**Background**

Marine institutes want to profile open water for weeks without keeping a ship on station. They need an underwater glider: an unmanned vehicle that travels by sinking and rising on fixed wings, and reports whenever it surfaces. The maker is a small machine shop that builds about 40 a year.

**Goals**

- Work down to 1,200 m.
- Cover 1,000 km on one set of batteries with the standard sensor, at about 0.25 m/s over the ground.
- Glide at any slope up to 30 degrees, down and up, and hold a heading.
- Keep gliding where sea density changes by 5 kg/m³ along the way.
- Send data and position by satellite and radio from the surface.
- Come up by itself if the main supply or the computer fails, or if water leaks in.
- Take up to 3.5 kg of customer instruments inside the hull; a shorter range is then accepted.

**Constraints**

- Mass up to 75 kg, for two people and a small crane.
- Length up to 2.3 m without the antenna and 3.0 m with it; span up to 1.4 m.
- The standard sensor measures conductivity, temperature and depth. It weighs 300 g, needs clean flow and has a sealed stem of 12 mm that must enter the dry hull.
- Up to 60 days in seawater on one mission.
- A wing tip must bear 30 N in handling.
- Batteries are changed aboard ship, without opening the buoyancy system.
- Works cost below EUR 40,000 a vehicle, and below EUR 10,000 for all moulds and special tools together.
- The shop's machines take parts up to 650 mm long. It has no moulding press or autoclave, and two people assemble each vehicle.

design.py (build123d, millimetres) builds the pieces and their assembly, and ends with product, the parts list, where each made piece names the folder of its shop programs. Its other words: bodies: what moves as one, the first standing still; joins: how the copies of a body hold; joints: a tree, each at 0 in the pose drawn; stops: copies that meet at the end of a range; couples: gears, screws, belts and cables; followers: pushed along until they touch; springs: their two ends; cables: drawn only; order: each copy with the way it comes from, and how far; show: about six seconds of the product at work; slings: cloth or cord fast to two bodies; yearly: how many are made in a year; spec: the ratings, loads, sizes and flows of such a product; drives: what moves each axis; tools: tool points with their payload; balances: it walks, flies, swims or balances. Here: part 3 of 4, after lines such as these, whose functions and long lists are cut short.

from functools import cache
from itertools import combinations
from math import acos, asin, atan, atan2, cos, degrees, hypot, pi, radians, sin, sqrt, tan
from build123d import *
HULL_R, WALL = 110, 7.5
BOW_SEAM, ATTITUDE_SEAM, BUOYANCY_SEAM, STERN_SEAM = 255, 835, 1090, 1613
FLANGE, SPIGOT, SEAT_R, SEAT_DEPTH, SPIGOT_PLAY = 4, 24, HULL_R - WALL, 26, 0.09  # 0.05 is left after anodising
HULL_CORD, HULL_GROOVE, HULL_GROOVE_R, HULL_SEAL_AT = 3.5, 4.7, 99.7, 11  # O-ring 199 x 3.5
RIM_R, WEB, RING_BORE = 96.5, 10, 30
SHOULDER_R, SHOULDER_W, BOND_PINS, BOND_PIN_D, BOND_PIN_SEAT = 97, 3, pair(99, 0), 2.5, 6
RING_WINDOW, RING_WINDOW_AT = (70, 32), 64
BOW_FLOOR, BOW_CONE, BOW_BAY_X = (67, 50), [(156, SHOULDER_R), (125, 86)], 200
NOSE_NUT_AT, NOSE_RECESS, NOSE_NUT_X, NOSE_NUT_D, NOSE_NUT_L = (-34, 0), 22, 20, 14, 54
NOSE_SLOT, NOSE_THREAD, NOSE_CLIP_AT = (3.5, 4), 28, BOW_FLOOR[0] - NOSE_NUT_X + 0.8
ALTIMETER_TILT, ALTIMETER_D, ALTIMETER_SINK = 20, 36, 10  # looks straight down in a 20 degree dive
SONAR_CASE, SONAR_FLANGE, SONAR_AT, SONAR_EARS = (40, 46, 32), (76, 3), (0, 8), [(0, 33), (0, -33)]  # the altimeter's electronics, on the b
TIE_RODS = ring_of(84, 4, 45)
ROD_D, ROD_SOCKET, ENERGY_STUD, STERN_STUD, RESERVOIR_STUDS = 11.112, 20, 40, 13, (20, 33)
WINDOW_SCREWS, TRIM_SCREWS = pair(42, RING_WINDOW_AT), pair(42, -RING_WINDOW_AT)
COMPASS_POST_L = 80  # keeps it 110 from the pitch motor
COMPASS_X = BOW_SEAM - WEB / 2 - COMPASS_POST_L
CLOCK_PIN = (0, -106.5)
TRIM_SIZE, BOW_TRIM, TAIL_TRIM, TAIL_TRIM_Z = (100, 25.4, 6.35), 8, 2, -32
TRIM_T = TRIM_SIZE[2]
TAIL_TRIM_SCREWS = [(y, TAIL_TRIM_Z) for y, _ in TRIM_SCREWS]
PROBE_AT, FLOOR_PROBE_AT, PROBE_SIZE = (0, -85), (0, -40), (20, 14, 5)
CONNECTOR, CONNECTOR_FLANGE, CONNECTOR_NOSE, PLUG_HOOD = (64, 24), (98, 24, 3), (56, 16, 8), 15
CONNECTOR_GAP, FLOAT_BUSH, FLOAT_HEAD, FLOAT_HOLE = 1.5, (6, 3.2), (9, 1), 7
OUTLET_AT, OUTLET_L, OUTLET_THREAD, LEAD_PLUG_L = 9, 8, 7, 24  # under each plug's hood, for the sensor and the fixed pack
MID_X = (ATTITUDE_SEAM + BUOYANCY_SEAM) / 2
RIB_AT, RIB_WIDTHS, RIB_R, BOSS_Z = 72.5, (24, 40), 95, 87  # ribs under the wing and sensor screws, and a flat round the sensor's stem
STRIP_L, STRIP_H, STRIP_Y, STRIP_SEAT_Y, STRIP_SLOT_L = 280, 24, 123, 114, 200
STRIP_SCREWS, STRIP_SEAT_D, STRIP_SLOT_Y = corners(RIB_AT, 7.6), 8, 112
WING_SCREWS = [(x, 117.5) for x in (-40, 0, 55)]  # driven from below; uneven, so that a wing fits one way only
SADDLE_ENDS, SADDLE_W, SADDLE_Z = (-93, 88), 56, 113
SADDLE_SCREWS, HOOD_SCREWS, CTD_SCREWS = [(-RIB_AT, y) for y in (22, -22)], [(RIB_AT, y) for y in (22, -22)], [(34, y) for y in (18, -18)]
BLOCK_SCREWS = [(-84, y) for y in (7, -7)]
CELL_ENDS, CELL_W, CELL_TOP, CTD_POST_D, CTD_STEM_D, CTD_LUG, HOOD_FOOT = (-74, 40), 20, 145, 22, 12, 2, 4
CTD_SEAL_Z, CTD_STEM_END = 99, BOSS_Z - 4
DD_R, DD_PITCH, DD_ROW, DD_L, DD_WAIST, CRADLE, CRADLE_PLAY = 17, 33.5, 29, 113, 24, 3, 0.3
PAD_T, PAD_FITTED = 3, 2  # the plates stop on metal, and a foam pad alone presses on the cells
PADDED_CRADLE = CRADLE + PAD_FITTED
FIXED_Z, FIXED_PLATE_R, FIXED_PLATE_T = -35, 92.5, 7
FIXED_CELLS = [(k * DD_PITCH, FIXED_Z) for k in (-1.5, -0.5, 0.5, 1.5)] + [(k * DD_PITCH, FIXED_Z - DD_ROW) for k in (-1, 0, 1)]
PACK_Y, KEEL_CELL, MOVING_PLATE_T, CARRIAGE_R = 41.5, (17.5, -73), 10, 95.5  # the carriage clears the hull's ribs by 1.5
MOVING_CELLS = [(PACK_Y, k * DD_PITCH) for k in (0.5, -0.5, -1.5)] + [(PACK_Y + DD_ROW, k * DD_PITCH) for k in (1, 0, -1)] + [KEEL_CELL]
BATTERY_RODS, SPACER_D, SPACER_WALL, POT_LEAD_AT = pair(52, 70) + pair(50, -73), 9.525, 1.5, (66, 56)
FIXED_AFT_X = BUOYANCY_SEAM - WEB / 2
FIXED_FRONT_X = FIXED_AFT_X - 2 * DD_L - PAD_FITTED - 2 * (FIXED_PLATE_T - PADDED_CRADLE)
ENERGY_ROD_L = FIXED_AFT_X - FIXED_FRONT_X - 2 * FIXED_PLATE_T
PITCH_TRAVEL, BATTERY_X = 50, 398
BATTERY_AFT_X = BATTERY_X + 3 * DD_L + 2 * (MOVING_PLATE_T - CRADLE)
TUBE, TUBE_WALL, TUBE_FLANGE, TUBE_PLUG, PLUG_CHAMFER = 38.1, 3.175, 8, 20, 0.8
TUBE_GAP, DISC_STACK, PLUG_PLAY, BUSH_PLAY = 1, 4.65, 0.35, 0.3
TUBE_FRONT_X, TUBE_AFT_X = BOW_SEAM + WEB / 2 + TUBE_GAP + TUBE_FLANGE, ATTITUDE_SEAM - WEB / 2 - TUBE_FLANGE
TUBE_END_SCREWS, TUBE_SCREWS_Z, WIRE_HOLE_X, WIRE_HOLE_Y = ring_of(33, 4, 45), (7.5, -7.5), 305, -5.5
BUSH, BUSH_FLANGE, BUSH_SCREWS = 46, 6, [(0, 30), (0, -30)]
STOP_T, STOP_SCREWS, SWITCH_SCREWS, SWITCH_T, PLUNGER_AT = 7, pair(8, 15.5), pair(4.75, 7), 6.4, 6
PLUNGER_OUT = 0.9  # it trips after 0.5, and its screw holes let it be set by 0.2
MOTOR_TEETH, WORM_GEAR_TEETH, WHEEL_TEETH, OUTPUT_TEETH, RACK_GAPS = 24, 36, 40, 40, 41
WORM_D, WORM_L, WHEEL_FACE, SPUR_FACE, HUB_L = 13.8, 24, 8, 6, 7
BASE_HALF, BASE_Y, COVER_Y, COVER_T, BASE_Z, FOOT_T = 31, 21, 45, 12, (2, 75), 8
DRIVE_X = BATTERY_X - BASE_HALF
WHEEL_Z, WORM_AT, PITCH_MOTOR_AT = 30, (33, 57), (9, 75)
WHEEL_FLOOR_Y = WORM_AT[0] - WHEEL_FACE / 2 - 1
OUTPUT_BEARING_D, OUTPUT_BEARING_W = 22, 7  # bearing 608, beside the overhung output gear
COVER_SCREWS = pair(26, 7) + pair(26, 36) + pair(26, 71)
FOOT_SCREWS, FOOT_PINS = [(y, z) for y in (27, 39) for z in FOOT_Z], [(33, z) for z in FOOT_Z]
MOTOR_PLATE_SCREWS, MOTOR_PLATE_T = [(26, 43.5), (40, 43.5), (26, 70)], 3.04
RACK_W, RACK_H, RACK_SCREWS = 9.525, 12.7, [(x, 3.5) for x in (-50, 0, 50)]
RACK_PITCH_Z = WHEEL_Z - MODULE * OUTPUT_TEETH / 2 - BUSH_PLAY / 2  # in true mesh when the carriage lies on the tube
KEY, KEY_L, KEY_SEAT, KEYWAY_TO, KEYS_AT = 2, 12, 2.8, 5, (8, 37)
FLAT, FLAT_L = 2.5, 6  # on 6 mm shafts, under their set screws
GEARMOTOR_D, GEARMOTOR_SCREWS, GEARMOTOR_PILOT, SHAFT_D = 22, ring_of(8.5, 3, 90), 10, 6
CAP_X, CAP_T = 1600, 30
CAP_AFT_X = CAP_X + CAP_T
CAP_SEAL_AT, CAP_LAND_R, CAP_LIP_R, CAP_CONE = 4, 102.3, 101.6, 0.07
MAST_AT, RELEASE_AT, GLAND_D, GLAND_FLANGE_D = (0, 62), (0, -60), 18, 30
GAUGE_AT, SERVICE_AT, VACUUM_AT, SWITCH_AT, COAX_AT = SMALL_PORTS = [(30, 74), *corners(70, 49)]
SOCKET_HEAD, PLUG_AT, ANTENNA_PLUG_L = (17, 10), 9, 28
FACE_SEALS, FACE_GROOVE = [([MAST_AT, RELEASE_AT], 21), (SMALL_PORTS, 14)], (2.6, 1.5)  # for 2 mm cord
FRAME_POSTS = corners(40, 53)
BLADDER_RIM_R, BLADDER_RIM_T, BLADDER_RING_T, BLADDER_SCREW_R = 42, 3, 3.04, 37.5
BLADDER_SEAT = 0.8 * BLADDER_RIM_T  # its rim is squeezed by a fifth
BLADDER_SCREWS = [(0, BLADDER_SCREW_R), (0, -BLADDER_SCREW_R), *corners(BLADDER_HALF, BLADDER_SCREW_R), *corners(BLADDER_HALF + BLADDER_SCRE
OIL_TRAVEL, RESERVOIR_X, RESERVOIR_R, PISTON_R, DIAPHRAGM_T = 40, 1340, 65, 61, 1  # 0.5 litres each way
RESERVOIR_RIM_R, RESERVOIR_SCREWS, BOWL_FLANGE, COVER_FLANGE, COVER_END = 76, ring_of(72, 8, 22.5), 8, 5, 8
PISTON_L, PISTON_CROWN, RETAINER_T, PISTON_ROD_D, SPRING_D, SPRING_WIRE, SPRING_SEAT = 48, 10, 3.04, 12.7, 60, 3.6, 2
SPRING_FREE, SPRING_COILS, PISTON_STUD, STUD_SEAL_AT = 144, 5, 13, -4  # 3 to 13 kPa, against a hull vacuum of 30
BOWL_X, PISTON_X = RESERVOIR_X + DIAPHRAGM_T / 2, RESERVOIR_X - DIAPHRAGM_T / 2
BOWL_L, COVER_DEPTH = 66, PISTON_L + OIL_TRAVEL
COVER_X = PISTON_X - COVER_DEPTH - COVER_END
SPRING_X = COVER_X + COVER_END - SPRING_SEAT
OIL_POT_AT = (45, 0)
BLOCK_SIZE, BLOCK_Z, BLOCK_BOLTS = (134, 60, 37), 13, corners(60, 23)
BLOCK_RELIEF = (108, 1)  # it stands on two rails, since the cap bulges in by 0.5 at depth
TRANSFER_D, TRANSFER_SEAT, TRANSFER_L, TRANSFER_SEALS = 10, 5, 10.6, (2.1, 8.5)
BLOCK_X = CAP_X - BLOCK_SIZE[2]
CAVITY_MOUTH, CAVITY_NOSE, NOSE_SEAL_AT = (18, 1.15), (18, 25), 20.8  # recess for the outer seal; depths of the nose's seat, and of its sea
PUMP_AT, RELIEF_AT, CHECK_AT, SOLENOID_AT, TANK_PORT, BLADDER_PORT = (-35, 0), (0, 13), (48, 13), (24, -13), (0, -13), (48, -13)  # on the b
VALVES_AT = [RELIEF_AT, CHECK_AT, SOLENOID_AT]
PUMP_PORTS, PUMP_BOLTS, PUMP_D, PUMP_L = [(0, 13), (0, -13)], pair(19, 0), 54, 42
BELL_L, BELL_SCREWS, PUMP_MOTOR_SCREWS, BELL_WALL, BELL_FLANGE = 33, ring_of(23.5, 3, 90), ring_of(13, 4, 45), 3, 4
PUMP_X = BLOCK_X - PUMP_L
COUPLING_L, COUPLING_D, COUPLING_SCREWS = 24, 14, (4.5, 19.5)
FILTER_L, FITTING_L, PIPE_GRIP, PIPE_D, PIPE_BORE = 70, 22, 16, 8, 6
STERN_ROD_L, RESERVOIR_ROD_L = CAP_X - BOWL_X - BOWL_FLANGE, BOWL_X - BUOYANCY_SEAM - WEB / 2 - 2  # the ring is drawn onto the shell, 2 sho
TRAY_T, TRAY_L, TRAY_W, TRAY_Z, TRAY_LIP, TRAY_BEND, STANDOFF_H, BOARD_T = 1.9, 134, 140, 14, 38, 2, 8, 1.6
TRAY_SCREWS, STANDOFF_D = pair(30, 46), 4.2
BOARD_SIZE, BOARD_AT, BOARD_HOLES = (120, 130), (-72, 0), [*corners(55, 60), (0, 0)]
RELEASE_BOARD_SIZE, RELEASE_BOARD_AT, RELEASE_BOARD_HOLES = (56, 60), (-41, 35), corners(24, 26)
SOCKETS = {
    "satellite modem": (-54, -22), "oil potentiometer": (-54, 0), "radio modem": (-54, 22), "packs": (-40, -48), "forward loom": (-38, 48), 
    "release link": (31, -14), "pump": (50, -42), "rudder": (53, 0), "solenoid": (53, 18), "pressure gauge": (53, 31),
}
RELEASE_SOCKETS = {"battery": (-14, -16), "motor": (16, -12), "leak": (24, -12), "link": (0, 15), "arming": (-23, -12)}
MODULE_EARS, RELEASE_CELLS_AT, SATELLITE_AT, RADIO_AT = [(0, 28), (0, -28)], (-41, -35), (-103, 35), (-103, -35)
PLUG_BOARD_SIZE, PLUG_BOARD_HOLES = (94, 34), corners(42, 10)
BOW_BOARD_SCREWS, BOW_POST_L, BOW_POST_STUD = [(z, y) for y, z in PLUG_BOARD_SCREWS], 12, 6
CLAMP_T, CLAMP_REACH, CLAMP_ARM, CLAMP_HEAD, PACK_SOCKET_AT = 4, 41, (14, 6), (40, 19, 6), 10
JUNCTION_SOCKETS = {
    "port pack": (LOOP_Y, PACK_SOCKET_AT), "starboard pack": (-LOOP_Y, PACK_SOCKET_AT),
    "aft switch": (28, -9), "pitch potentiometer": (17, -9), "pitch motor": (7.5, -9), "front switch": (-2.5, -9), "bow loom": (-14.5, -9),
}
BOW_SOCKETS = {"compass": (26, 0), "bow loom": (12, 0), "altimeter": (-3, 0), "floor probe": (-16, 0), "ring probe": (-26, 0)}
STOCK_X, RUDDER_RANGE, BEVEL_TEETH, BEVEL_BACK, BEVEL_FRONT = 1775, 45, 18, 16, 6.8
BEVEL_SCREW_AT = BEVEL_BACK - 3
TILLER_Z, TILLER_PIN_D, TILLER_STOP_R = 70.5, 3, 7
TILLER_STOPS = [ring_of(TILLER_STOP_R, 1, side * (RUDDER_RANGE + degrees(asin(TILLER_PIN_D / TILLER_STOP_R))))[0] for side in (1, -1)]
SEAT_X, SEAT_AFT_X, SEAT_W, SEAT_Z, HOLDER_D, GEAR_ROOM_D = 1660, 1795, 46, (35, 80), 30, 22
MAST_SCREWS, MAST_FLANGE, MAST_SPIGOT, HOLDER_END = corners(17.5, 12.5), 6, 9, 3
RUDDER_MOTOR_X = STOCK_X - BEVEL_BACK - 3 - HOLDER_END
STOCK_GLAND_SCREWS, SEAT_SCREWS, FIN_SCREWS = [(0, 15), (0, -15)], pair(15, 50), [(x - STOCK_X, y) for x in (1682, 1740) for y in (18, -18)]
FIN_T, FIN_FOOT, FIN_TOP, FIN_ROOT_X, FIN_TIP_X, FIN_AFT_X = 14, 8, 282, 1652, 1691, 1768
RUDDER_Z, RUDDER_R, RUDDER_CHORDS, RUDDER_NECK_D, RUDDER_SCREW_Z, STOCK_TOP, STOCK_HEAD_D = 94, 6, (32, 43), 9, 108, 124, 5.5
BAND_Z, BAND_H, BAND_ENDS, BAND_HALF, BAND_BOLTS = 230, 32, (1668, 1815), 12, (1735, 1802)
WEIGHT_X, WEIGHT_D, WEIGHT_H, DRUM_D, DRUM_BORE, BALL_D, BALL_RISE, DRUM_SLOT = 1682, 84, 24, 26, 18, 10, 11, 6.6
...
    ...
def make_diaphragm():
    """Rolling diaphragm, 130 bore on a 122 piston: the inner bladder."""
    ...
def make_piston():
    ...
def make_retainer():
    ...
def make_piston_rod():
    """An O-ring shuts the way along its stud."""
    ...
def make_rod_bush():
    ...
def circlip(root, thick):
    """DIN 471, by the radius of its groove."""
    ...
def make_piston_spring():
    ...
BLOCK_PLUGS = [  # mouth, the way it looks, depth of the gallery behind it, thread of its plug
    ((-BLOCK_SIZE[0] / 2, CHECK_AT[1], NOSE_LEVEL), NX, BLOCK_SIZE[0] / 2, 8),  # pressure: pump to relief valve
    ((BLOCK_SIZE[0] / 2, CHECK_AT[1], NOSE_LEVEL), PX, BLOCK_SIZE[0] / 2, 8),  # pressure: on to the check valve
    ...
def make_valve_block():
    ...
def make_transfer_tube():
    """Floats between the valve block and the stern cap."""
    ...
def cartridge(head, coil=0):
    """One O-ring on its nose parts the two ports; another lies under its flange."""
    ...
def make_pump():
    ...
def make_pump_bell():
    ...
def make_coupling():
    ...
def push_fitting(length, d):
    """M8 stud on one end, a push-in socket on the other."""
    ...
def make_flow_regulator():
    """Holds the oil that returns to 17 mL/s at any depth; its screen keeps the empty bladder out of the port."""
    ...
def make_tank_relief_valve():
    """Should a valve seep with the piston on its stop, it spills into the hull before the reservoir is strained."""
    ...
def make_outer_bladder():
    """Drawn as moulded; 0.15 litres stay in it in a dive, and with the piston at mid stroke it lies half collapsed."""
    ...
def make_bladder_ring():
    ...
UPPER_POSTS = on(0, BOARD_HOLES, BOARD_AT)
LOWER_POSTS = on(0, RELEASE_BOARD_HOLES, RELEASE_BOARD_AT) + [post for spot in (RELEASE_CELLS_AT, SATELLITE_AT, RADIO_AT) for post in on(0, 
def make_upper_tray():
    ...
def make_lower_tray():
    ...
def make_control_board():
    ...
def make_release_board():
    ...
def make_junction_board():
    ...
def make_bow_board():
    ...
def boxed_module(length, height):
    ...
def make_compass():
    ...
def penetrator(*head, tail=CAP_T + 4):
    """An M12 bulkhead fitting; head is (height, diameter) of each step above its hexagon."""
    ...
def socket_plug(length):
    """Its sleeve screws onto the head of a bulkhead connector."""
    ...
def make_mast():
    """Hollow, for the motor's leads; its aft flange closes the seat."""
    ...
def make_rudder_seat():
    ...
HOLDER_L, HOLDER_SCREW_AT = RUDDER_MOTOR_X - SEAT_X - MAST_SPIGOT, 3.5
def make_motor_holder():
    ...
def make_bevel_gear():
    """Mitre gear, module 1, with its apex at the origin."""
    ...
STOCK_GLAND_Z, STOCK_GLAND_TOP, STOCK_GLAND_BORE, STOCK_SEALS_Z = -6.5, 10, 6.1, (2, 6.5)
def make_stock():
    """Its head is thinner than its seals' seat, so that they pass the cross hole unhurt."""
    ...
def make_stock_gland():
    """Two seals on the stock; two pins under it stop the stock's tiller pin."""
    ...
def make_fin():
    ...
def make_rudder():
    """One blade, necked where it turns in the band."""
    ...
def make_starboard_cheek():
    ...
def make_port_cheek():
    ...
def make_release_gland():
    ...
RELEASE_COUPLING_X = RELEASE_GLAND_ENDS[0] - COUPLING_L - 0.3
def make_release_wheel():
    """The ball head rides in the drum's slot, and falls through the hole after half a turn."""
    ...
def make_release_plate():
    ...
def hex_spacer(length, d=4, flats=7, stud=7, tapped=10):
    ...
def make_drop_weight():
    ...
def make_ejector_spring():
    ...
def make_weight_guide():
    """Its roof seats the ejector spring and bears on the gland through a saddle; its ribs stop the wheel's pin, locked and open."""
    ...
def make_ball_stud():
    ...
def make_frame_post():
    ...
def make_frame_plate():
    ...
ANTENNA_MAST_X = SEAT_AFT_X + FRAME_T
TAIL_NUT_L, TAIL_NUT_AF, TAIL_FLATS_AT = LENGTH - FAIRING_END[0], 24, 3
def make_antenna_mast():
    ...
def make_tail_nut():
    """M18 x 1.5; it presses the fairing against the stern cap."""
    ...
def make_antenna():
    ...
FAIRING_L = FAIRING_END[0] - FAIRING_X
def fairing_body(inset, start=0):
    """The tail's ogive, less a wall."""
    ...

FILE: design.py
def make_fairing():
    skin, room = fairing_body(0), fairing_body(FAIRING_WALL)
    with BuildPart() as fairing:
        add(skin)
        add(room, mode=Mode.SUBTRACT)
        bore([(0, 0, 0)], NZ, 2 * FAIRING_SEAT_R, FAIRING_SEAT_L)
        bore([(0, 0, FAIRING_L)], PZ, FAIRING_HOLE, 12)
        with BuildSketch(Plane.XZ):  # open forward, so that it slides on past the fin
            SlotCenterToCenter(2 * (STOCK_X - FAIRING_X), FIN_SLOT, rotation=90)
        extrude(amount=-HULL_R - 1, mode=Mode.SUBTRACT)
        for d, z in FAIRING_OPENINGS:
            bore([(0, -HULL_R, z)], NY, d, HULL_R)
        bore([(0, HULL_R, z) for z in VENTS_AT], PY, VENT_D, HULL_R)
        bore(on(FAIRING_L, [SWITCH_AT]), PZ, KEY_HOLE, FAIRING_L - 100)
    return fairing.part


# ======================================================================== standard parts


def socket(size, top, depth):
    with BuildSketch(Plane.XY.offset(top)) as key:
        RegularPolygon(size / 2, 6, major_radius=False)
    extrude(key.sketch, amount=-depth, mode=Mode.SUBTRACT)


@cache
def plain(*outline):
    with BuildPart() as piece:
        turn(*outline)
    return piece.part


def pin(d, z0, z1):
    return plain((z0, 0), (z0, d / 2, d / 12), (z1, d / 2, d / 12), (z1, 0))


def sleeve(inside, outside, length):
    return plain((0, inside / 2), (0, outside / 2), (length, outside / 2), (length, inside / 2))


@cache
def screw(head, d, length):
    """ISO 4762 cap, ISO 10642 flat, ISO 7380 button or ISO 4026 set screw."""
    r, cap_r = d / 2, {2: 1.9, 3: 2.75, 4: 3.5, 5: 4.25, 6: 5, 8: 6.5, 10: 8}[d]
    outline, top, key, depth = {
        "cap": ([(0, r), (0, cap_r), (d, cap_r, d / 10)], d, KEY_AF[d], 0.55 * d),
        "flat": ([(-0.62 * d, r), (0, 1.12 * d)], 0, 0.62 * d, 0.44 * d),
        "button": ([(0, r), (0, 0.95 * d), (0.08 * d, 0.95 * d), (0.22 * d, 0.86 * d), (0.42 * d, 0.62 * d), (0.55 * d, 0.38 * d)], 0.55 * d, 0.6 * d, 0.35 * d),
        "set": ([(0, r)], 0, d / 2, 0.39 * d),
    }[head]
    with BuildPart() as piece:
        turn((-length, 0), (-length, r, d / 10), *outline, (top, 0))
        socket(key, top, depth)
    return piece.part


@cache
def nut(d):
    flats, high = {5: (8, 4.7), 6: (10, 5.2), 8: (13, 6.8), 16: (24, 8)}[d]
    with BuildPart() as piece:
        with BuildSketch():
            RegularPolygon(flats / 2, 6, major_radius=False)
            Circle(d / 2, mode=Mode.SUBTRACT)
        extrude(amount=high)
    return piece.part


@cache
def o_ring(inside, cord):
    with BuildPart() as piece:
        Torus((inside + cord) / 2, cord / 2)
    return piece.part


# ======================================================================== places


def at(x, y=0, z=0):
    return [x, y, z + HULL_R]


def put(x, y=0, z=0, up=AFT, spin=0):
    """A piece's Z along up; along the hull its Y stays upright, otherwise its X lies aft."""
    side = {AFT: STARBOARD, FORE: PORT}.get(up, AFT)
    return Location(Plane(at(x, y, z), side, up)) * Rot(0, 0, spin)


def facing(spot, out):
    return Location(Plane(spot, z_dir=out))


BOW, MID, DRIVE, RUDDER = put(0), put(MID_X, up=UP), put(DRIVE_X, up=UP), put(STOCK_X, up=UP)
STRIPS = [MID, MID * Rot(0, 0, 180)]
ALTIMETER = BOW * facing(ALTIMETER_SPOT - ALTIMETER_WAY * ALTIMETER_SINK, ALTIMETER_WAY)
SONAR = put(BOW_FLOOR[0], *SONAR_AT)
BATTERY_PLATES = [put(BATTERY_X), put(BATTERY_AFT_X, up=FORE)]
STOPS = [put(x, 0, -TUBE / 2, DOWN, spin) for x, spin in zip(STOPS_X, (90, -90))]
WHEEL_AXIS, WORM_AXIS = put(DRIVE_X, 0, WHEEL_Z, STARBOARD), put(DRIVE_X, *WORM_AT, spin=-90)
MESH = degrees(atan((PITCH_MOTOR_AT[1] - WORM_AT[1]) / (WORM_AT[0] - PITCH_MOTOR_AT[0])))
MOTOR_SPIN = MESH * (1 + WORM_GEAR_TEETH / MOTOR_TEETH) - 90 - 180 / MOTOR_TEETH
WORM_GEAR, MOTOR_GEAR = put(SPUR_X, *WORM_AT, FORE, -90), put(SPUR_X, *PITCH_MOTOR_AT, FORE, MOTOR_SPIN)
PITCH_MOTOR = put(DRIVE_X - BASE_HALF, *PITCH_MOTOR_AT, FORE)
RUDDER_MOTOR = put(RUDDER_MOTOR_X, *MAST_AT)
BEVELS = [put(STOCK_X, *MAST_AT, FORE), put(STOCK_X, *MAST_AT, DOWN)]
RELEASE_MOTOR = put(CAP_X - RELEASE_POST_L - MOTOR_PLATE_T, *RELEASE_AT)
BLOCK = put(BLOCK_X, 0, BLOCK_Z)
PUMP = put(PUMP_X, PUMP_AT[0], BLOCK_Z)
PUMP_MOTOR = PUMP * Pos(0, 0, -BELL_L)
COUPLINGS = [PUMP * Pos(0, 0, -COUPLING_L - 3), put(RELEASE_COUPLING_X, *RELEASE_AT)]
TRANSFER = put(CAP_X - (BLOCK_RELIEF[1] + TRANSFER_L) / 2, BLADDER_PORT[0], BLOCK_Z + BLADDER_PORT[1])
TRAYS = [put(COVER_X, 0, TRAY_Z, UP), put(COVER_X, 0, -TRAY_Z, DOWN)]
POSTS = [place * Pos(post) for place, posts in zip(TRAYS, (UPPER_POSTS, LOWER_POSTS)) for post in posts]
PIPE_X = BOWL_X + BOWL_L + FILTER_L - PIPE_GRIP
PIPE_L = BLOCK_X - FITTING_L + PIPE_GRIP - PIPE_X
SPIGOTS = [(seam + way[0] * (FLANGE / 2 + SPIGOT), way) for seam in (BOW_SEAM, ATTITUDE_SEAM, BUOYANCY_SEAM, STERN_SEAM) for way in (FORE, AFT)][:-1]  # their tips
HULL_SEALS_X = [tip - way[0] * HULL_SEAL_AT for tip, way in SPIGOTS[:-1]] + [CAP_X + CAP_SEAL_AT]
WORM_BEARINGS = [put(DRIVE_X - BASE_HALF, *WORM_AT), put(DRIVE_X + BASE_HALF - 6, *WORM_AT)]
OUTPUT_BEARING, WHEEL_BEARING = [WHEEL_AXIS * Pos(0, 0, y) for y in (WHEEL_FLOOR_Y - OUTPUT_BEARING_W, COVER_Y)]
STOCK_BEARING = put(STOCK_X, 0, MAST_AT[1] - BEVEL_BACK - 6, UP)
PROBES = [put(BOW_SEAM + WEB / 2, *PROBE_AT), put(CAP_X, *PROBE_AT, FORE), put(BOW_FLOOR[0], *FLOOR_PROBE_AT)]
SOCKET_FACES_X = [seam + WEB / 2 + CONNECTOR_FLANGE[2] for seam in (ATTITUDE_SEAM, BUOYANCY_SEAM)]
RING_SOCKETS = [put(SOCKET_FACES_X[0], 0, RING_WINDOW_AT), put(BUOYANCY_SEAM + WEB / 2, 0, RING_WINDOW_AT, FORE)]

BAY_PLUGS = [put(FIXED_FRONT_X + FIXED_PLATE_T, 0, RING_WINDOW_AT, FORE), put(FIXED_AFT_X - FIXED_PLATE_T, 0, RING_WINDOW_AT)]
FLOAT_BUSHES = [place * facing((y, 0, 0), NZ) for place in BAY_PLUGS for y, _ in WINDOW_SCREWS]
CLAMP = put(ATTITUDE_SEAM - WEB / 2, 0, RING_WINDOW_AT, FORE)
JUNCTION_BOARD, BOW_BOARD = CLAMP * Pos(0, 0, CLAMP_T), put(BOW_SEAM - WEB / 2 - BOW_POST_L, RING_WINDOW_AT, 0, FORE, 90)
FIXED_PAD_X, PACK_X = FIXED_FRONT_X + FIXED_PLATE_T - PADDED_CRADLE, BATTERY_X + MOVING_PLATE_T - CRADLE
PACK_AFT_X = PACK_X + 3 * DD_L

if __name__ == "__main__":
    wing, fixed_plate, moving_pack, pad, bush, trim = make_wing(), make_fixed_plate(), battery_pack(MOVING_CELLS, 3), make_moving_pad(), make_slide_bush(), make_trim_weight()
    stern_rod, reservoir_rod, spacer, probe, ring_socket, bay_plug = make_stern_rod(), make_reservoir_rod(), make_battery_spacer(), make_leak_probe(), make_ring_socket(), make_bay_plug()
    energy_rod, post, stop, switch, key, coupling, bevel = make_energy_rod(), make_frame_post(), make_stop_block(), make_limit_switch(), make_key(), make_coupling(), make_bevel_gear()
    motor_shaft, bonding_pin, float_bush, lead_plug = flatted_shaft(-9, 17, 10), make_bonding_pin(), make_float_bush(), make_lead_plug()
    assembly = Compound(children=[
        BOW * make_bow_shell(),  # Bow shell-1
        put(NOSE_NUT_X, *NOSE_NUT_AT, spin=-30) * make_nose_nut(),  # Nose nut-1
        put(NOSE_NUT_X + 8, *NOSE_NUT_AT) * o_ring(11.5, 1.5),  # Nose seal-1
        put(NOSE_NUT_X + NOSE_CLIP_AT - 0.5, *NOSE_NUT_AT) * circlip(6.7, 1),  # Nose clip-1
        put(BOW_SEAM + WEB / 2 - 0.5, *NOSE_NUT_AT) * pin(8, -210, 0),  # Bow rod-1
        put(BOW_SEAM - WEB / 2, *NOSE_NUT_AT, FORE) * nut(8),  # Bow lock nut-1
        ALTIMETER * make_altimeter(),  # Altimeter-1
        ALTIMETER * Pos(0, 0, 0.75) * o_ring(16, 2),  # Altimeter seal-1
        SONAR * make_altimeter_electronics(),  # Altimeter electronics-1
        *[SONAR * Pos(p) * screw("cap", 4, 10) for p in on(SONAR_FLANGE[1], SONAR_EARS)],  # Altimeter screw
        put(BOW_SEAM) * make_bow_ring(),  # Bow ring-1
        *[put(COMPASS_X, *p) * hex_spacer(COMPASS_POST_L) for p in WINDOW_SCREWS],  # Compass spacer
        put(COMPASS_X, 0, RING_WINDOW_AT, FORE) * make_compass(),  # Compass-1
        *[put(COMPASS_X - 3, *p, FORE) * screw("cap", 4, 10) for p in WINDOW_SCREWS],  # Compass screw
        *[put(BOW_SEAM - WEB / 2 - BOW_POST_L, *p) * hex_spacer(BOW_POST_L, 3, 5.5, BOW_POST_STUD, 7) for p in BOW_BOARD_SCREWS],  # Bow board spacer
        BOW_BOARD * make_bow_board(),  # Bow board-1
        *[BOW_BOARD * Pos(p) * screw("button", 3, 6) for p in on(BOARD_T, PLUG_BOARD_HOLES)],  # Bow board screw
        *[place * trim for place in [put(BOW_SEAM - WEB / 2 - k * TRIM_T, 0, -RING_WINDOW_AT, FORE) for k in range(BOW_TRIM)] + [put(ANTENNA_MAST_X + k * TRIM_T, 0, TAIL_TRIM_Z) for k in range(TAIL_TRIM)]],  # Trim weight
        *[put(BOW_SEAM - WEB / 2 - BOW_TRIM * TRIM_T, *p, FORE) * screw("cap", 6, 60) for p in TRIM_SCREWS],  # Trim screw
        *[put(ANTENNA_MAST_X + TAIL_TRIM * TRIM_T, *p) * screw("cap", 6, 25) for p in TAIL_TRIM_SCREWS],  # Tail trim screw
        *[put(SEAT_AFT_X, *p, FORE) * nut(6) for p in TAIL_TRIM_SCREWS],  # Tail trim nut
        *[place * probe for place in PROBES],  # Leak probe
        *[place * Pos(0, 0, PROBE_SIZE[2]) * screw("cap", 4, 12) for place in PROBES],  # Probe screw
        put(BOW_SEAM + FLANGE / 2) * make_attitude_shell(),  # Attitude shell-1
        put(ATTITUDE_SEAM) * make_attitude_ring(),  # Attitude ring-1
        put(MID_X) * make_sensor_shell(),  # Sensor shell-1
        put(BUOYANCY_SEAM - FLANGE / 2 - 5, *CLOCK_PIN) * pin(3, 0, 8),  # Clock pin-1
        put(BUOYANCY_SEAM) * make_buoyancy_ring(),  # Buoyancy ring-1
        put(BUOYANCY_SEAM + FLANGE / 2) * make_buoyancy_shell(),  # Buoyancy shell-1
        put(CAP_X) * make_stern_cap(),  # Stern cap-1
        *[put(x) * o_ring(199, HULL_CORD) for x in HULL_SEALS_X],  # Hull seal
        *[put(tip, *p, way) * bonding_pin for tip, way in SPIGOTS for p in BOND_PINS],  # Bonding pin
        *[put(BOWL_X + BOWL_FLANGE, *p) * stern_rod for p in TIE_RODS],  # Stern rod
        *[put(BOWL_X - RESERVOIR_ROD_L, *p) * reservoir_rod for p in TIE_RODS],  # Reservoir rod
        *[put(FIXED_AFT_X - FIXED_PLATE_T, *p, FORE) * energy_rod for p in TIE_RODS],  # Energy rod
        *[put(ATTITUDE_SEAM - WEB / 2, *p, FORE) * nut(8) for p in TIE_RODS],  # Ring nut
        *[place * ring_socket for place in RING_SOCKETS],  # Ring socket
        *[put(x, *p) * screw("cap", 4, 10) for x in SOCKET_FACES_X for p in WINDOW_SCREWS],  # Socket screw
        *[place * bay_plug for place in BAY_PLUGS],  # Bay plug
        *[place * float_bush for place in FLOAT_BUSHES],  # Float bush
        *[place * Pos(0, 0, FLOAT_BUSH[1] + FLOAT_HEAD[1]) * screw("cap", 4, 10) for place in FLOAT_BUSHES],  # Plug screw
        *[place * OUTLET * lead_plug for place in BAY_PLUGS],  # Lead plug

        *[MID * Rot(turned, 0, 0) * wing for turned in (0, 180)],  # Wing
        STRIPS[0] * make_root_strip(),  # Root strip-1
        STRIPS[1] * make_port_root_strip(),  # Port root strip-1
        *[place * facing((x, STRIP_SEAT_Y, z), PY) * screw("cap", 4, 12) for place in STRIPS for x, z in STRIP_SCREWS],  # Strip screw
        *[MID * facing((x, side * y, -STRIP_H / 2), NZ) * screw("flat", 3, 20) for side in (1, -1) for x, y in WING_SCREWS],  # Wing screw
        MID * make_saddle(),  # Saddle-1
        MID * make_ctd(),  # CTD-1
        MID * Pos(RIB_AT, 0, CTD_SEAL_Z) * o_ring(8.5, 2),  # CTD seal-1
        MID * make_front_block(),  # Front block-1
        MID * make_aft_block(),  # Aft block-1
        *[MID * facing(p, NZ) * plain((-4, 1.5), (-4, 2), (0, 2), (0, 1.5)) for p in on(SADDLE_Z, BLOCK_SCREWS)],  # Block insert
        *[MID * facing(p, NZ) * screw("flat", 3, 8) for p in on(HULL_R + 0.2, BLOCK_SCREWS)],  # Block screw
        *[MID * Pos(p) * screw("flat", 4, 12) for p in on(SADDLE_Z, SADDLE_SCREWS)],  # Saddle screw
        *[MID * Pos(p) * screw("flat", 4, 16) for p in on(SADDLE_Z + HOOD_FOOT, HOOD_SCREWS)],  # Hood screw
        *[MID * Pos(p) * screw("button", 4, 6) for p in on(SADDLE_Z + CTD_LUG, CTD_SCREWS)],  # CTD screw

        *[place * fixed_plate for place in (put(FIXED_FRONT_X), put(FIXED_AFT_X, up=FORE))],  # Fixed plate
        put(FIXED_PAD_X + PAD_FITTED) * battery_pack(FIXED_CELLS, 2),  # Fixed pack-1
        put(FIXED_PAD_X) * make_fixed_pad(),  # Fixed pad-1
        *[put(FIXED_FRONT_X, *p, FORE) * sleeve(8.4, 16, 1.6) for p in TIE_RODS],  # Pack washer
        *[put(FIXED_FRONT_X - 1.6, *p, FORE) * nut(8) for p in TIE_RODS],  # Pack nut

        put(TUBE_FRONT_X, up=UP) * make_guide_tube(),  # Guide tube-1
        put(TUBE_FRONT_X - TUBE_FLANGE) * make_front_tube_end(),  # Front tube end-1
        put(TUBE_AFT_X + TUBE_FLANGE, up=FORE) * make_aft_tube_end(),  # Aft tube end-1
        *[put(x, way[1] * TUBE / 2, z, way) * screw("flat", 4, 12) for x in TUBE_SCREWS_X for way in (STARBOARD, PORT) for z in TUBE_SCREWS_Z],  # Tube screw
        *[put(TUBE_AFT_X, *p, FORE) * screw("cap", 6, 16) for p in TUBE_END_SCREWS],  # Tube end screw
        *[put(BOW_SEAM - WEB / 2, *p, FORE) * sleeve(6.2, 12.5, DISC_STACK) for p in TUBE_END_SCREWS],  # Disc spring stack
        *[put(BOW_SEAM - WEB / 2 - DISC_STACK, *p, FORE) * screw("cap", 6, 25) for p in TUBE_END_SCREWS],  # Tie screw
        *[put(WIRE_HOLE_X, WIRE_HOLE_Y, way[2] * (TUBE - TUBE_WALL) / 2, way) * plain((-3, 4.5), (-3, 7.2), *groove(0, TUBE_WALL, 7.2, 6), (3, 7.2), (3, 4.5)) for way in (UP, DOWN)],  # Grommet
        put(DRIVE_X, TUBE / 2 - TUBE_WALL, RACK_PITCH_Z, UP) * make_rack(),  # Rack-1
        *[put(DRIVE_X + x, TUBE / 2, z, STARBOARD) * screw("flat", 3, 10) for x, z in RACK_SCREWS],  # Rack screw
        *[place * stop for place in STOPS],  # Stop block
        *[place * Pos(p) * screw("cap", 3, 10) for place in STOPS for p in on(STOP_T, STOP_SCREWS)],  # Stop screw
        *[place * Pos(0, 0, STOP_T) * switch for place in STOPS],  # Limit switch
        *[place * facing((PLUNGER_AT, 0, STOP_T + SWITCH_T / 2), NY) * pin(2.4, -3.5, PLUNGER_OUT) for place in STOPS],  # Switch plunger
        *[place * Pos(p) * screw("cap", 2, 12) for place in STOPS for p in on(STOP_T + SWITCH_T, SWITCH_SCREWS)],  # Switch screw
        CLAMP * make_cable_clamp(),  # Cable clamp-1
        JUNCTION_BOARD * make_junction_board(),  # Junction board-1
        *[JUNCTION_BOARD * Pos(p) * screw("cap", 3, 12) for p in on(BOARD_T, PLUG_BOARD_HOLES)],  # Clamp screw

        BATTERY_PLATES[0] * make_front_plate(),  # Front plate-1
        BATTERY_PLATES[1] * make_aft_plate(),  # Aft plate-1
        *[place * bush for place in BATTERY_PLATES],  # Slide bush
        *[place * Pos(p) * screw("cap", 4, 14) for place in BATTERY_PLATES for p in on(MOVING_PLATE_T + BUSH_FLANGE, BUSH_SCREWS)],  # Bush screw
        *[place * moving_pack for place in (put(PACK_X), put(PACK_AFT_X, up=FORE))],  # Moving pack
        *[place * pad for place in (put(PACK_AFT_X + PAD_FITTED - PAD_T), put(PACK_AFT_X + PAD_FITTED, up=FORE))],  # Moving pad
        *[put(BATTERY_AFT_X + 7, *p) * pin(6, -360, 0) for p in BATTERY_RODS],  # Battery rod
        *[put(BATTERY_X + MOVING_PLATE_T, *p) * spacer for p in BATTERY_RODS],  # Battery spacer
        *[put(BATTERY_AFT_X, *p) * nut(6) for p in BATTERY_RODS],  # Battery nut
        DRIVE * make_drive_base(),  # Drive base-1
        DRIVE * make_drive_cover(),  # Drive cover-1
        *[put(DRIVE_X + x, COVER_Y + COVER_T, z, STARBOARD) * screw("flat", 3, 20) for x, z in COVER_SCREWS],  # Cover screw
        *[put(BATTERY_X - FOOT_T, *p, FORE) * screw("cap", 4, 14) for p in FOOT_SCREWS],  # Foot screw
        *[put(BATTERY_X - FOOT_T, *p) * pin(3, 0, 14) for p in FOOT_PINS],  # Foot pin
        put(DRIVE_X - BASE_HALF - MOTOR_PLATE_T) * make_motor_plate(),  # Motor plate-1
        *[put(DRIVE_X - BASE_HALF - MOTOR_PLATE_T, *p, FORE) * screw("flat", 3, 8) for p in MOTOR_PLATE_SCREWS],  # Motor plate screw
        PITCH_MOTOR * gearmotor(68),  # Pitch motor-1
        PITCH_MOTOR * Rot(0, 0, MOTOR_SPIN + 180) * motor_shaft,  # Pitch motor shaft-1
        *[place * Pos(p) * screw("cap", 2, 8) for place, t in ((PITCH_MOTOR, MOTOR_PLATE_T), (RUDDER_MOTOR, HOLDER_END), (RELEASE_MOTOR, MOTOR_PLATE_T)) for p in on(t, GEARMOTOR_SCREWS)],  # Motor screw
        MOTOR_GEAR * make_motor_gear(),  # Motor gear-1
        WORM_GEAR * make_worm_gear(),  # Worm gear-1
        *[place * facing((0, FLAT + 4, HUB_L / 2), PY) * screw("set", 3, 4) for place in (MOTOR_GEAR, WORM_GEAR)],  # Gear screw
        WORM_AXIS * make_worm(),  # Worm-1
        *[place * sleeve(6, 10.2, 6) for place in WORM_BEARINGS],  # Worm bearing inner
        *[place * sleeve(10.4, 19, 6) for place in WORM_BEARINGS],  # Worm bearing outer
        WHEEL_AXIS * make_wheel_shaft(),  # Wheel shaft-1
        WHEEL_AXIS * Pos(0, 0, WORM_AT[0]) * make_worm_wheel(),  # Worm wheel-1
        WHEEL_AXIS * make_output_gear(),  # Output gear-1
        *[WHEEL_AXIS * Pos(KEY_SEAT, 0, z) * key for z in KEYS_AT],  # Key
        *[WHEEL_AXIS * facing((0, -8, z), NY) * screw("set", 3, 4) for z in (HUB_L / 2, WORM_AT[0] + WHEEL_FACE / 2 + HUB_L / 2)],  # Hub screw
        OUTPUT_BEARING * sleeve(8, 12.5, OUTPUT_BEARING_W),  # Output bearing inner-1
        OUTPUT_BEARING * sleeve(12.7, OUTPUT_BEARING_D, OUTPUT_BEARING_W),  # Output bearing outer-1
        WHEEL_BEARING * sleeve(8, 10.6, 5),  # Wheel bearing inner-1
        WHEEL_BEARING * sleeve(10.8, 16, 5),  # Wheel bearing outer-1
        WHEEL_AXIS * Pos(0, 0, COVER_Y + COVER_T) * plain((-5.5, 3.03), (-5.5, 5), (0, 5), (0, 11), (19, 11, 1), (19, 0), (6.2, 0), (6.2, 3.03)),  # Pitch potentiometer-1
        WHEEL_AXIS * Pos(0, 0, COVER_Y + COVER_T) * make_pitch_pot_shaft(),  # Pitch potentiometer shaft-1

        put(BOWL_X) * make_reservoir_bowl(),  # Reservoir bowl-1
        put(COVER_X) * make_reservoir_cover(),  # Reservoir cover-1
        *[put(PISTON_X - COVER_FLANGE, *p, FORE) * screw("cap", 4, 14) for p in RESERVOIR_SCREWS],  # Reservoir screw
        put(RESERVOIR_X) * make_diaphragm(),  # Diaphragm-1
        put(PISTON_X) * make_piston(),  # Piston-1
        put(BOWL_X) * make_retainer(),  # Retainer-1
        put(PISTON_X) * make_piston_rod(),  # Piston rod-1
        put(PISTON_X + STUD_SEAL_AT) * o_ring(6, 1.5),  # Stud seal-1
        put(BOWL_X + RETAINER_T) * nut(8),  # Piston nut-1
        put(COVER_X) * make_rod_bush(),  # Rod bush-1
        put(COVER_X - 1.25) * circlip(9.5, 1.2),  # Bush clip-1
        put(SPRING_X) * make_piston_spring(),  # Piston spring-1
        put(COVER_X, *OIL_POT_AT) * plain((-110, 0), (-110, 6.5, 1), (0, 6.5), (0, 5), (7.5, 5, 0.8), (7.5, 2.03), (-95, 2.03), (-95, 0)),  # Oil potentiometer-1
        put(PISTON_X - PISTON_CROWN, *OIL_POT_AT) * pin(4, -131, 0),  # Oil potentiometer rod-1
        put(BOWL_X + BOWL_L) * push_fitting(FILTER_L, 20),  # Oil filter-1
        put(PIPE_X) * sleeve(PIPE_BORE, PIPE_D, PIPE_L),  # Oil pipe-1
        put(BLOCK_X, up=FORE) * push_fitting(FITTING_L, 14),  # Pipe fitting-1
        BLOCK * make_valve_block(),  # Valve block-1
        *[BLOCK * facing(p, NZ) * screw("cap", 6, 45) for p in on(0, BLOCK_BOLTS)],  # Block bolt
        *[BLOCK * facing(mouth, out) * screw("cap", 8, 8) for mouth, out, *_ in BLOCK_PLUGS[:-2]],  # Gallery plug
        BLOCK * facing(*BLOCK_PLUGS[-2][:2]) * make_tank_relief_valve(),  # Tank relief valve-1
        BLOCK * facing(*BLOCK_PLUGS[-1][:2]) * screw("cap", 10, 10),  # Tank plug-1
        *[BLOCK * Pos(p) * o_ring(6, 1.5) for p in on(0.55, PUMP_PORTS, PUMP_AT)],  # Port seal
        TRANSFER * make_transfer_tube(),  # Transfer tube-1
        *[TRANSFER * Pos(0, 0, z) * o_ring(7.5, 1.5) for z in TRANSFER_SEALS],  # Transfer seal
        BLOCK * facing((*RELIEF_AT, 0), NZ) * cartridge(36),  # Relief valve-1
        BLOCK * facing((*CHECK_AT, 0), NZ) * cartridge(12),  # Check valve-1
        BLOCK * facing((*SOLENOID_AT, 0), NZ) * cartridge(54, 26),  # Solenoid valve-1
        *[BLOCK * Pos(p) * o_ring(15, 1.5) for p in on(CAVITY_MOUTH[1] / 2, VALVES_AT)],  # Valve seal
        *[BLOCK * Pos(p) * o_ring(6.5, 1.5) for p in on(NOSE_SEAL_AT, VALVES_AT)],  # Valve nose seal
        put(CAP_AFT_X, BLADDER_PORT[0], BLOCK_Z + BLADDER_PORT[1]) * make_flow_regulator(),  # Flow regulator-1
        PUMP * Pos(0, 0, -2) * make_pump(),  # Pump-1
        PUMP * flatted_shaft(-14, 19, -10),  # Pump shaft-1
        *[PUMP * facing(p, NZ) * screw("cap", 6, 40) for p in on(12, PUMP_BOLTS)],  # Pump bolt
        PUMP_MOTOR * make_pump_bell(),  # Pump bell-1
        *[PUMP * facing(p, NZ) * screw("cap", 3, 10) for p in on(-BELL_FLANGE, BELL_SCREWS)],  # Bell screw
        PUMP_MOTOR * gearmotor(96, 35, PUMP_MOTOR_SCREWS, 3, 16),  # Pump motor-1
        PUMP_MOTOR * motor_shaft,  # Pump motor shaft-1
        *[PUMP_MOTOR * Pos(p) * screw("cap", 3, 10) for p in on(BELL_WALL, PUMP_MOTOR_SCREWS)],  # Pump motor screw
        *[place * coupling for place in COUPLINGS],  # Coupling
        *[place * facing((0, -FLAT - 4, z), NY) * screw("set", 3, 4) for place in COUPLINGS for z in COUPLING_SCREWS],  # Coupling screw
        put(CAP_AFT_X) * make_outer_bladder(),  # Outer bladder-1
        put(CAP_AFT_X + BLADDER_SEAT) * make_bladder_ring(),  # Bladder ring-1
        *[put(CAP_AFT_X + BLADDER_SEAT + BLADDER_RING_T, *p) * screw("cap", 4, 14) for p in BLADDER_SCREWS],  # Bladder screw

        TRAYS[0] * make_upper_tray(),  # Upper tray-1
        TRAYS[1] * make_lower_tray(),  # Lower tray-1
        *[place * facing((-TRAY_T, y, z - TRAY_Z), NX) * screw("cap", 4, 8) for place in TRAYS for y, z in TRAY_SCREWS],  # Tray screw
        *[place * sleeve(3, STANDOFF_D, STANDOFF_H) for place in POSTS],  # Standoff
        *[place * Pos(0, 0, STANDOFF_H + BOARD_T) * screw("button", 3, 6) for place in POSTS],  # Board screw
        TRAYS[0] * Pos(*BOARD_AT, STANDOFF_H) * make_control_board(),  # Control board-1
        TRAYS[1] * Pos(*RELEASE_BOARD_AT, STANDOFF_H) * make_release_board(),  # Release board-1
        TRAYS[1] * Pos(*RELEASE_CELLS_AT, STANDOFF_H) * boxed_module(56, 19),  # Release battery-1
        TRAYS[1] * Pos(*SATELLITE_AT, STANDOFF_H) * boxed_module(46, 16),  # Satellite modem-1
        TRAYS[1] * Pos(*RADIO_AT, STANDOFF_H) * boxed_module(46, 12),  # Radio modem-1
        put(CAP_AFT_X, *SWITCH_AT) * penetrator((20, 14)),  # Power switch-1
        put(CAP_AFT_X, *COAX_AT) * penetrator(SOCKET_HEAD),  # Coaxial socket-1
        put(CAP_AFT_X + PLUG_AT, *COAX_AT) * socket_plug(ANTENNA_PLUG_L),  # Antenna plug-1
        put(CAP_AFT_X, *SERVICE_AT) * penetrator(SOCKET_HEAD),  # Service socket-1
        put(CAP_AFT_X + PLUG_AT, *SERVICE_AT) * socket_plug(14),  # Service cap-1
        put(CAP_AFT_X, *VACUUM_AT) * penetrator(tail=21),  # Vacuum plug-1
        put(CAP_AFT_X, *GAUGE_AT) * penetrator((11, 9)),  # Pressure gauge-1
        *[put(CAP_AFT_X - FACE_GROOVE[1] / 2, *p) * o_ring(14, 2) for p in SMALL_PORTS],  # Penetrator seal
        *[put(CAP_AFT_X - FACE_GROOVE[1] / 2, *p) * o_ring(21, 2) for p in (MAST_AT, RELEASE_AT)],  # Gland seal
        *[put(CAP_X, *p, FORE) * nut(16) for p in (MAST_AT, RELEASE_AT)],  # Gland nut

        put(CAP_X, *MAST_AT) * make_mast(),  # Mast-1
        put(SEAT_X + 4.5, *MAST_AT) * o_ring(26.5, 2),  # Mast seal-1
        *[put(SEAT_X - MAST_FLANGE, y, MAST_AT[1] + z, FORE) * screw("cap", 4, 12) for y, z in MAST_SCREWS],  # Mast screw
        RUDDER * make_rudder_seat(),  # Rudder seat-1
        RUDDER_MOTOR * make_motor_holder(),  # Motor holder-1
        *[RUDDER_MOTOR * facing((way * 14.47, 0, HOLDER_SCREW_AT - HOLDER_L), (way, 0, 0)) * screw("set", 3, 3) for way in (1, -1)],  # Holder screw
        RUDDER_MOTOR * gearmotor(72),  # Rudder motor-1
        RUDDER_MOTOR * Rot(0, 0, 180) * motor_shaft,  # Rudder motor shaft-1
        *[place * bevel for place in BEVELS],  # Bevel gear
        *[place * facing((0, FLAT + 4, BEVEL_SCREW_AT), PY) * screw("set", 3, 4) for place in BEVELS],  # Bevel screw

        put(STOCK_X, *MAST_AT, UP) * make_stock(),  # Stock-1
        put(STOCK_X - 4, 0, TILLER_Z) * pin(TILLER_PIN_D, 0, 14),  # Tiller pin-1
        *[RUDDER * Pos(p) * pin(TILLER_PIN_D, 0, 10) for p in on(TILLER_Z - TILLER_PIN_D / 2, TILLER_STOPS)],  # Tiller stop
        STOCK_BEARING * sleeve(6, 10.2, 6),  # Stock bearing inner-1
        STOCK_BEARING * sleeve(10.4, 19, 6),  # Stock bearing outer-1
        RUDDER * Pos(0, 0, SEAT_Z[1]) * make_stock_gland(),  # Stock gland-1
        RUDDER * Pos(0, 0, SEAT_Z[1] - 3) * o_ring(19.5, 1.5),  # Seat seal-1
        *[RUDDER * Pos(0, 0, SEAT_Z[1] + z) * o_ring(5.7, 1.5) for z in STOCK_SEALS_Z],  # Stock seal
        *[RUDDER * Pos(p) * screw("flat", 3, 8) for p in on(SEAT_Z[1] + 3, STOCK_GLAND_SCREWS)],  # Stock gland screw
        RUDDER * make_fin(),  # Fin-1
        *[RUDDER * Pos(p) * screw("flat", 4, 16) for p in on(SEAT_Z[1] + FIN_FOOT, FIN_SCREWS)],  # Fin screw
        RUDDER * make_rudder(),  # Rudder-1
        put(STOCK_X, RUDDER_R, RUDDER_SCREW_Z, STARBOARD) * screw("flat", 3, 8),  # Rudder screw-1
        RUDDER * make_port_cheek(),  # Port cheek-1
        RUDDER * make_starboard_cheek(),  # Starboard cheek-1
        *[put(x, -BAND_HALF, BAND_Z, PORT) * screw("button", 5, 30) for x in BAND_BOLTS],  # Band bolt
        *[put(x, BAND_HALF, BAND_Z, STARBOARD) * nut(5) for x in BAND_BOLTS],  # Band nut

        put(CAP_X, *RELEASE_AT) * make_release_gland(),  # Release gland-1
        put(WEIGHT_X, *RELEASE_AT) * make_release_wheel(),  # Release wheel-1
        put(WEIGHT_X + WHEEL_PIN_AT, -WHEEL_PIN_R, RELEASE_AT[1], STARBOARD) * pin(WHEEL_PIN_D, 0, 14),  # Wheel pin-1
        *[put(x, *RELEASE_AT) * o_ring(5.3, 1.5) for x in RELEASE_SEALS],  # Release seal
        put(RELEASE_GLAND_ENDS[1], *RELEASE_AT) * sleeve(8.1, 15, THRUST_T),  # Thrust washer-1
        RELEASE_MOTOR * make_release_plate(),  # Release plate-1
        *[RELEASE_MOTOR * Pos(p) * hex_spacer(RELEASE_POST_L) for p in on(MOTOR_PLATE_T, RELEASE_POSTS)],  # Release spacer
        *[RELEASE_MOTOR * facing(p, NZ) * screw("cap", 4, 10) for p in on(0, RELEASE_POSTS)],  # Release screw
        RELEASE_MOTOR * gearmotor(68),  # Release motor-1
        RELEASE_MOTOR * motor_shaft,  # Release motor shaft-1
        put(WEIGHT_X, 0, STUD_Z, UP) * make_ball_stud(),  # Ball stud-1
        put(WEIGHT_X, 0, WEIGHT_Z, UP) * make_drop_weight(),  # Drop weight-1
        put(WEIGHT_X, 0, EJECTOR_Z, UP) * make_ejector_spring(),  # Ejector spring-1
        put(WEIGHT_X, up=UP) * make_weight_guide(),  # Weight guide-1
        *[put(CAP_AFT_X + GUIDE_LUG[0], *p) * screw("cap", 4, 14) for p in GUIDE_SCREWS],  # Guide screw

        *[put(CAP_AFT_X, *p) * post for p in FRAME_POSTS],  # Frame post
        put(SEAT_AFT_X) * make_frame_plate(),  # Frame plate-1
        *[put(ANTENNA_MAST_X, *p) * screw("cap", 5, 12) for p in FRAME_POSTS],  # Frame screw
        *[put(ANTENNA_MAST_X, *p) * screw("cap", 4, 12) for p in SEAT_SCREWS],  # Seat screw
        put(ANTENNA_MAST_X, *ANODE_AT) * plain((0, 2.75), (0, 18), (13, 16, 1), (13, 2.75)),  # Anode-1
        put(ANTENNA_MAST_X + 13, *ANODE_AT) * screw("cap", 5, 25),  # Anode screw-1
        put(SEAT_AFT_X, *ANODE_AT, FORE) * nut(5),  # Anode nut-1
        put(ANTENNA_MAST_X) * make_antenna_mast(),  # Antenna mast-1
        put(SEAT_AFT_X, up=FORE) * nut(16),  # Antenna mast nut-1
        put(FAIRING_X) * make_fairing(),  # Fairing-1
        put(FAIRING_END[0]) * make_tail_nut(),  # Tail nut-1
        put(LENGTH) * make_antenna(),  # Antenna-1
    ])


# ======================================================================== product

ALU, STEEL, STAINLESS, BRONZE, ACETAL = "aluminium 6061-T6", "steel C45", "stainless steel 316", "phosphor bronze", "acetal (POM)"
YELLOW, FIN_YELLOW, GREY, DARK, WHITE = "#e8e400 paint", "#d6cb6a paint", "#b9bab5 paint", "#55575a paint", "#ecebe0 paint"
ANODISED = "anodised aluminium"


def made(material, finish, *names, **more):
    return {name: {"folder": name.lower().replace(" ", "_"), "material": material, "finish": finish, **more} for name in names}


def stocked(size, *names):
    """Screws, nuts, washers and rods are A4 stainless; their threads take a medium thread locker, which isn't listed under joins."""
    grade = {"finish": "stainless steel", "material": STAINLESS} if size.startswith(("ISO", "ROD")) else {}
    return {name: {"bought": size, **grade} for name in names}


def unit(what, finish, grams, *threads, material="stainless steel 316"):
    return {"bought": what, "finish": finish, "material": material, "grams": grams, **({"threads": list(threads)} if threads else {})}


def thread(male, d, z0, z1, spot=(0, 0), pitch=None):
    return {"male": male, "d": d, "pitch": pitch or PITCHES[d], "from": [*spot, z0], "to": [*spot, z1]}


def motor(name, what, grams, screws=GEARMOTOR_SCREWS, size=2):
    return {name: unit(what, "steel", grams, *[thread(False, size, 0, -3 * size, spot) for spot in screws]), f"{name} shaft": unit(what, "steel", 6)}


def every(name, count, first=1):
    return [f"{name}-{k}" for k in range(first, first + count)]


def one(*names):
    return [name if name[0] == "@" or name[-1].isdigit() else f"{name}-1" for name in names]


def step(names, way=None, travel=30, **more):
    names = one(names) if isinstance(names, str) else one(*names)
    return {"put": names, **({"from": list(way), "travel": travel} if way else {}), **more}


def group(name, *steps):
    return {"group": name, "steps": list(steps)}


def way_of(place, local):
    return [round(v, 4) for v in (place * Pos(local)).position - place.position]


def hinge(name, on_body, spot, axis, **more):
    return {"name": name, "type": "hinge", "on": on_body, "moves": name, "at": spot, "axis": list(axis), **more}


def slide(name, spot, axis, low, high, **more):
    return {"name": name, "type": "slide", "on": "hull", "moves": name, "at": spot, "axis": list(axis), "range": [low, high], **more}


def lead(d, *way, riding=0):
    """A cable round the corners of its way, bent to 3.1 diameters; the first corners may ride on the battery."""
    spots = [Vector(at(*spot)) for spot in way]
    headings = [(b - a).normalized() for a, b in zip(spots, spots[1:])]
    points = [(0, spots[0], headings[0])]
    for k, (before, after) in enumerate(zip(headings, headings[1:]), 1):
        run = 3.1 * d * tan(radians(before.get_angle(after)) / 2)
        points += [(k, spots[k] - before * run, before), (k, spots[k] + after * run, after)]
    points.append((len(headings), spots[-1], headings[-1]))
    return {"d": d, "finish": "black rubber", "through": [["pitch" if k < riding else "hull", [round(v, 2) for v in spot], [round(v, 3) for v in heading]] for k, spot, heading in points]}


def plug(name, z):
    """From a height straight into a socket of the control board or the release board."""
    (u, v), (u0, v0), side = (SOCKETS[name], BOARD_AT, 1) if name in SOCKETS else (RELEASE_SOCKETS[name], RELEASE_BOARD_AT, -1)
    return [(COVER_X + u0 + u, side * (v0 + v), level) for level in (z, side * BOARD_TOP)]


def from_ring(name, side):
    """From the socket on the buoyancy ring, with a bight that lets the ring be drawn off to reach the plugs."""
    end = plug(name, RING_WINDOW_AT)
    return [(SOCKET_FACES_X[1], 4 * side, RING_WINDOW_AT), (BIGHT_X, 4 * side, RING_WINDOW_AT), (BIGHT_X, *end[0][1:]), *end]


def point_on(place, *local):
    """A point of a piece, from the hull's axis."""
    return tuple((place * Pos(local)).position - Vector(at(0)))


def to_bow_board(name, x):
    """From a station straight into a socket."""
    end = point_on(BOW_BOARD, *BOW_SOCKETS[name], BOARD_T)
    return [(x, *end[1:]), end]


def to_junction(name, x):
    end = point_on(JUNCTION_BOARD, *JUNCTION_SOCKETS[name], BOARD_T)
    return [(x, *end[1:]), end]


def up_to_junction(name):
    """From below, behind the end of the battery's travel."""
    end = to_junction(name, RISER_X)
    return [(*end[0][:2], 35), *end]


def from_tube(name, y):
    """Out of the guide tube by the slot in its end."""
    return [*[(TUBE_AFT_X + TUBE_FLANGE / 2, y, z) for z in (TUBE_LEAD_Z, 21)], *up_to_junction(name)]


def to_stern(name, y, z):
    """Over or under the reservoir."""
    return [*plug(name, z)[::-1], (COVER_X + 20, y, z), (BOWL_X + 45, y, z)]


def beside_reservoir(name, side, z, port):
    """Off the board's edge, and aft to a port in the stern cap."""
    start = plug(name, 47)[::-1]
    return [*start, (start[0][0], side * 80, 47), (start[0][0], side * 89, z), (BOWL_X + 45, side * 89, z), (BLOCK_X - 20, *port), (PORT_X, *port)]


def round_tray(start, name, side):
    """From under the lower tray round its edge."""
    end = plug(name, 45)
    return [start, (*start[:2], -50), (start[0], side * 80, -50), (end[0][0], side * 80, 45), *end]


HEAD_THREAD, SLEEVE_THREAD = thread(True, 10, SOCKET_HEAD[0], PLUG_AT, pitch=0.75), thread(False, 10, 0, SOCKET_HEAD[0] - PLUG_AT, pitch=0.75)
OUTLET_MALE = {"male": True, "d": 8, "pitch": 1, "from": list(OUTLET.position), "to": list((OUTLET * Pos(0, 0, -OUTLET_L)).position)}

PIECES = {
    **made(ALU, YELLOW, "Bow shell", "Attitude shell", "Sensor shell", "Buoyancy shell", "Attitude ring", "Buoyancy ring"),
    **made(ALU, YELLOW, "Bow ring", threads=[thread(False, 8, WEB / 2, -WEB / 2, NOSE_NUT_AT)]),
    **made("aluminium 7075-T6", YELLOW, "Stern cap", threads=[thread(False, 6, CAP_T, CAP_T - 12, p) for p in FRAME_POSTS] + [thread(False, 8, 0, 16, p) for p in TIE_RODS]),
    **made(ALU, ANODISED, "Front plate", threads=[thread(False, 6, MOVING_PLATE_T, 0, p) for p in BATTERY_RODS]),
    **made(STAINLESS, "stainless steel", "Nose nut", threads=[thread(False, 8, NOSE_NUT_L, NOSE_NUT_L - NOSE_THREAD)]),
    **made("aluminium 7075-T6", ANODISED, "Energy rod", threads=[thread(False, 8, 0, ROD_SOCKET), thread(True, 8, ENERGY_ROD_L + ENERGY_STUD, ENERGY_ROD_L + 2)]),
    **made("aluminium 7075-T6", ANODISED, "Stern rod", threads=[thread(False, 8, 0, ROD_SOCKET), thread(True, 8, STERN_ROD_L + STERN_STUD, STERN_ROD_L + 2)]),
    **made("aluminium 7075-T6", ANODISED, "Reservoir rod", threads=[thread(True, 8, -RESERVOIR_STUDS[1], -2), thread(True, 8, RESERVOIR_ROD_L + RESERVOIR_STUDS[0], RESERVOIR_ROD_L + 2)]),
    **made(ALU, ANODISED, "Piston rod", threads=[thread(True, 8, PISTON_STUD, 0)]),
    **made(ALU, "grey anodised aluminium", "Saddle"),
    **made(ALU, ANODISED, "Root strip", "Port root strip", "Fixed plate", "Guide tube", "Front tube end", "Aft tube end", "Stop block", "Aft plate", "Drive base", "Drive cover", "Motor plate",
           "Reservoir bowl", "Reservoir cover", "Retainer", "Valve block", "Pump bell", "Rudder seat", "Motor holder", "Release plate", "Frame plate", "Mast", "Release gland", "Stock gland"),
    **made(ALU, "aluminium", "Battery spacer"),
    **made(ALU, ANODISED, "Frame post", threads=[thread(True, 6, 0, -10)]),
    **made(ALU, ANODISED, "Antenna mast", threads=[thread(True, 18, LENGTH - ANTENNA_MAST_X, LENGTH - ANTENNA_MAST_X - TAIL_NUT_L - 1, pitch=1.5)]),
    **made(ALU, "dark grey anodised aluminium", "Tail nut", threads=[thread(False, 18, 0, TAIL_NUT_L - 0.5, pitch=1.5)]),
    **made("aluminium 5052-H32", "aluminium", "Upper tray", "Lower tray"),
    **made(STAINLESS, "stainless steel", "Coupling", "Bladder ring", "Stock", "Release wheel", "Drop weight", "Transfer tube", "Trim weight"),
    **made(STEEL, "blackened steel", "Rack", "Worm", "Output gear", "Motor gear", "Worm gear", "Wheel shaft"),
    **made(BRONZE, "bronze", "Worm wheel"),
    **made("foam", "black rubber", "Moving pad", "Fixed pad"),
    **made(ACETAL, "white plastic", "Slide bush", "Piston", "Rod bush"),
    **made("phenolic laminate", GREY, "Wing"),
    **made("HDPE", YELLOW.replace("paint", "plastic"), "Fairing"),
    **made("PA12", FIN_YELLOW, "Fin", "Rudder"),
    **made("PA12", DARK, "Port cheek", "Starboard cheek"),
    **made("PA12", WHITE, "Front block", "Aft block"),
    **made("PA12", "white plastic", "Cable clamp", "Weight guide"),
    **made("rubber NBR", "black rubber", "Outer bladder"),
    **made("stainless steel 304", "stainless steel", "Piston spring", "Ejector spring"),
    **made("FR4", "green plastic", "Control board", "Release board", "Junction board", "Bow board"),
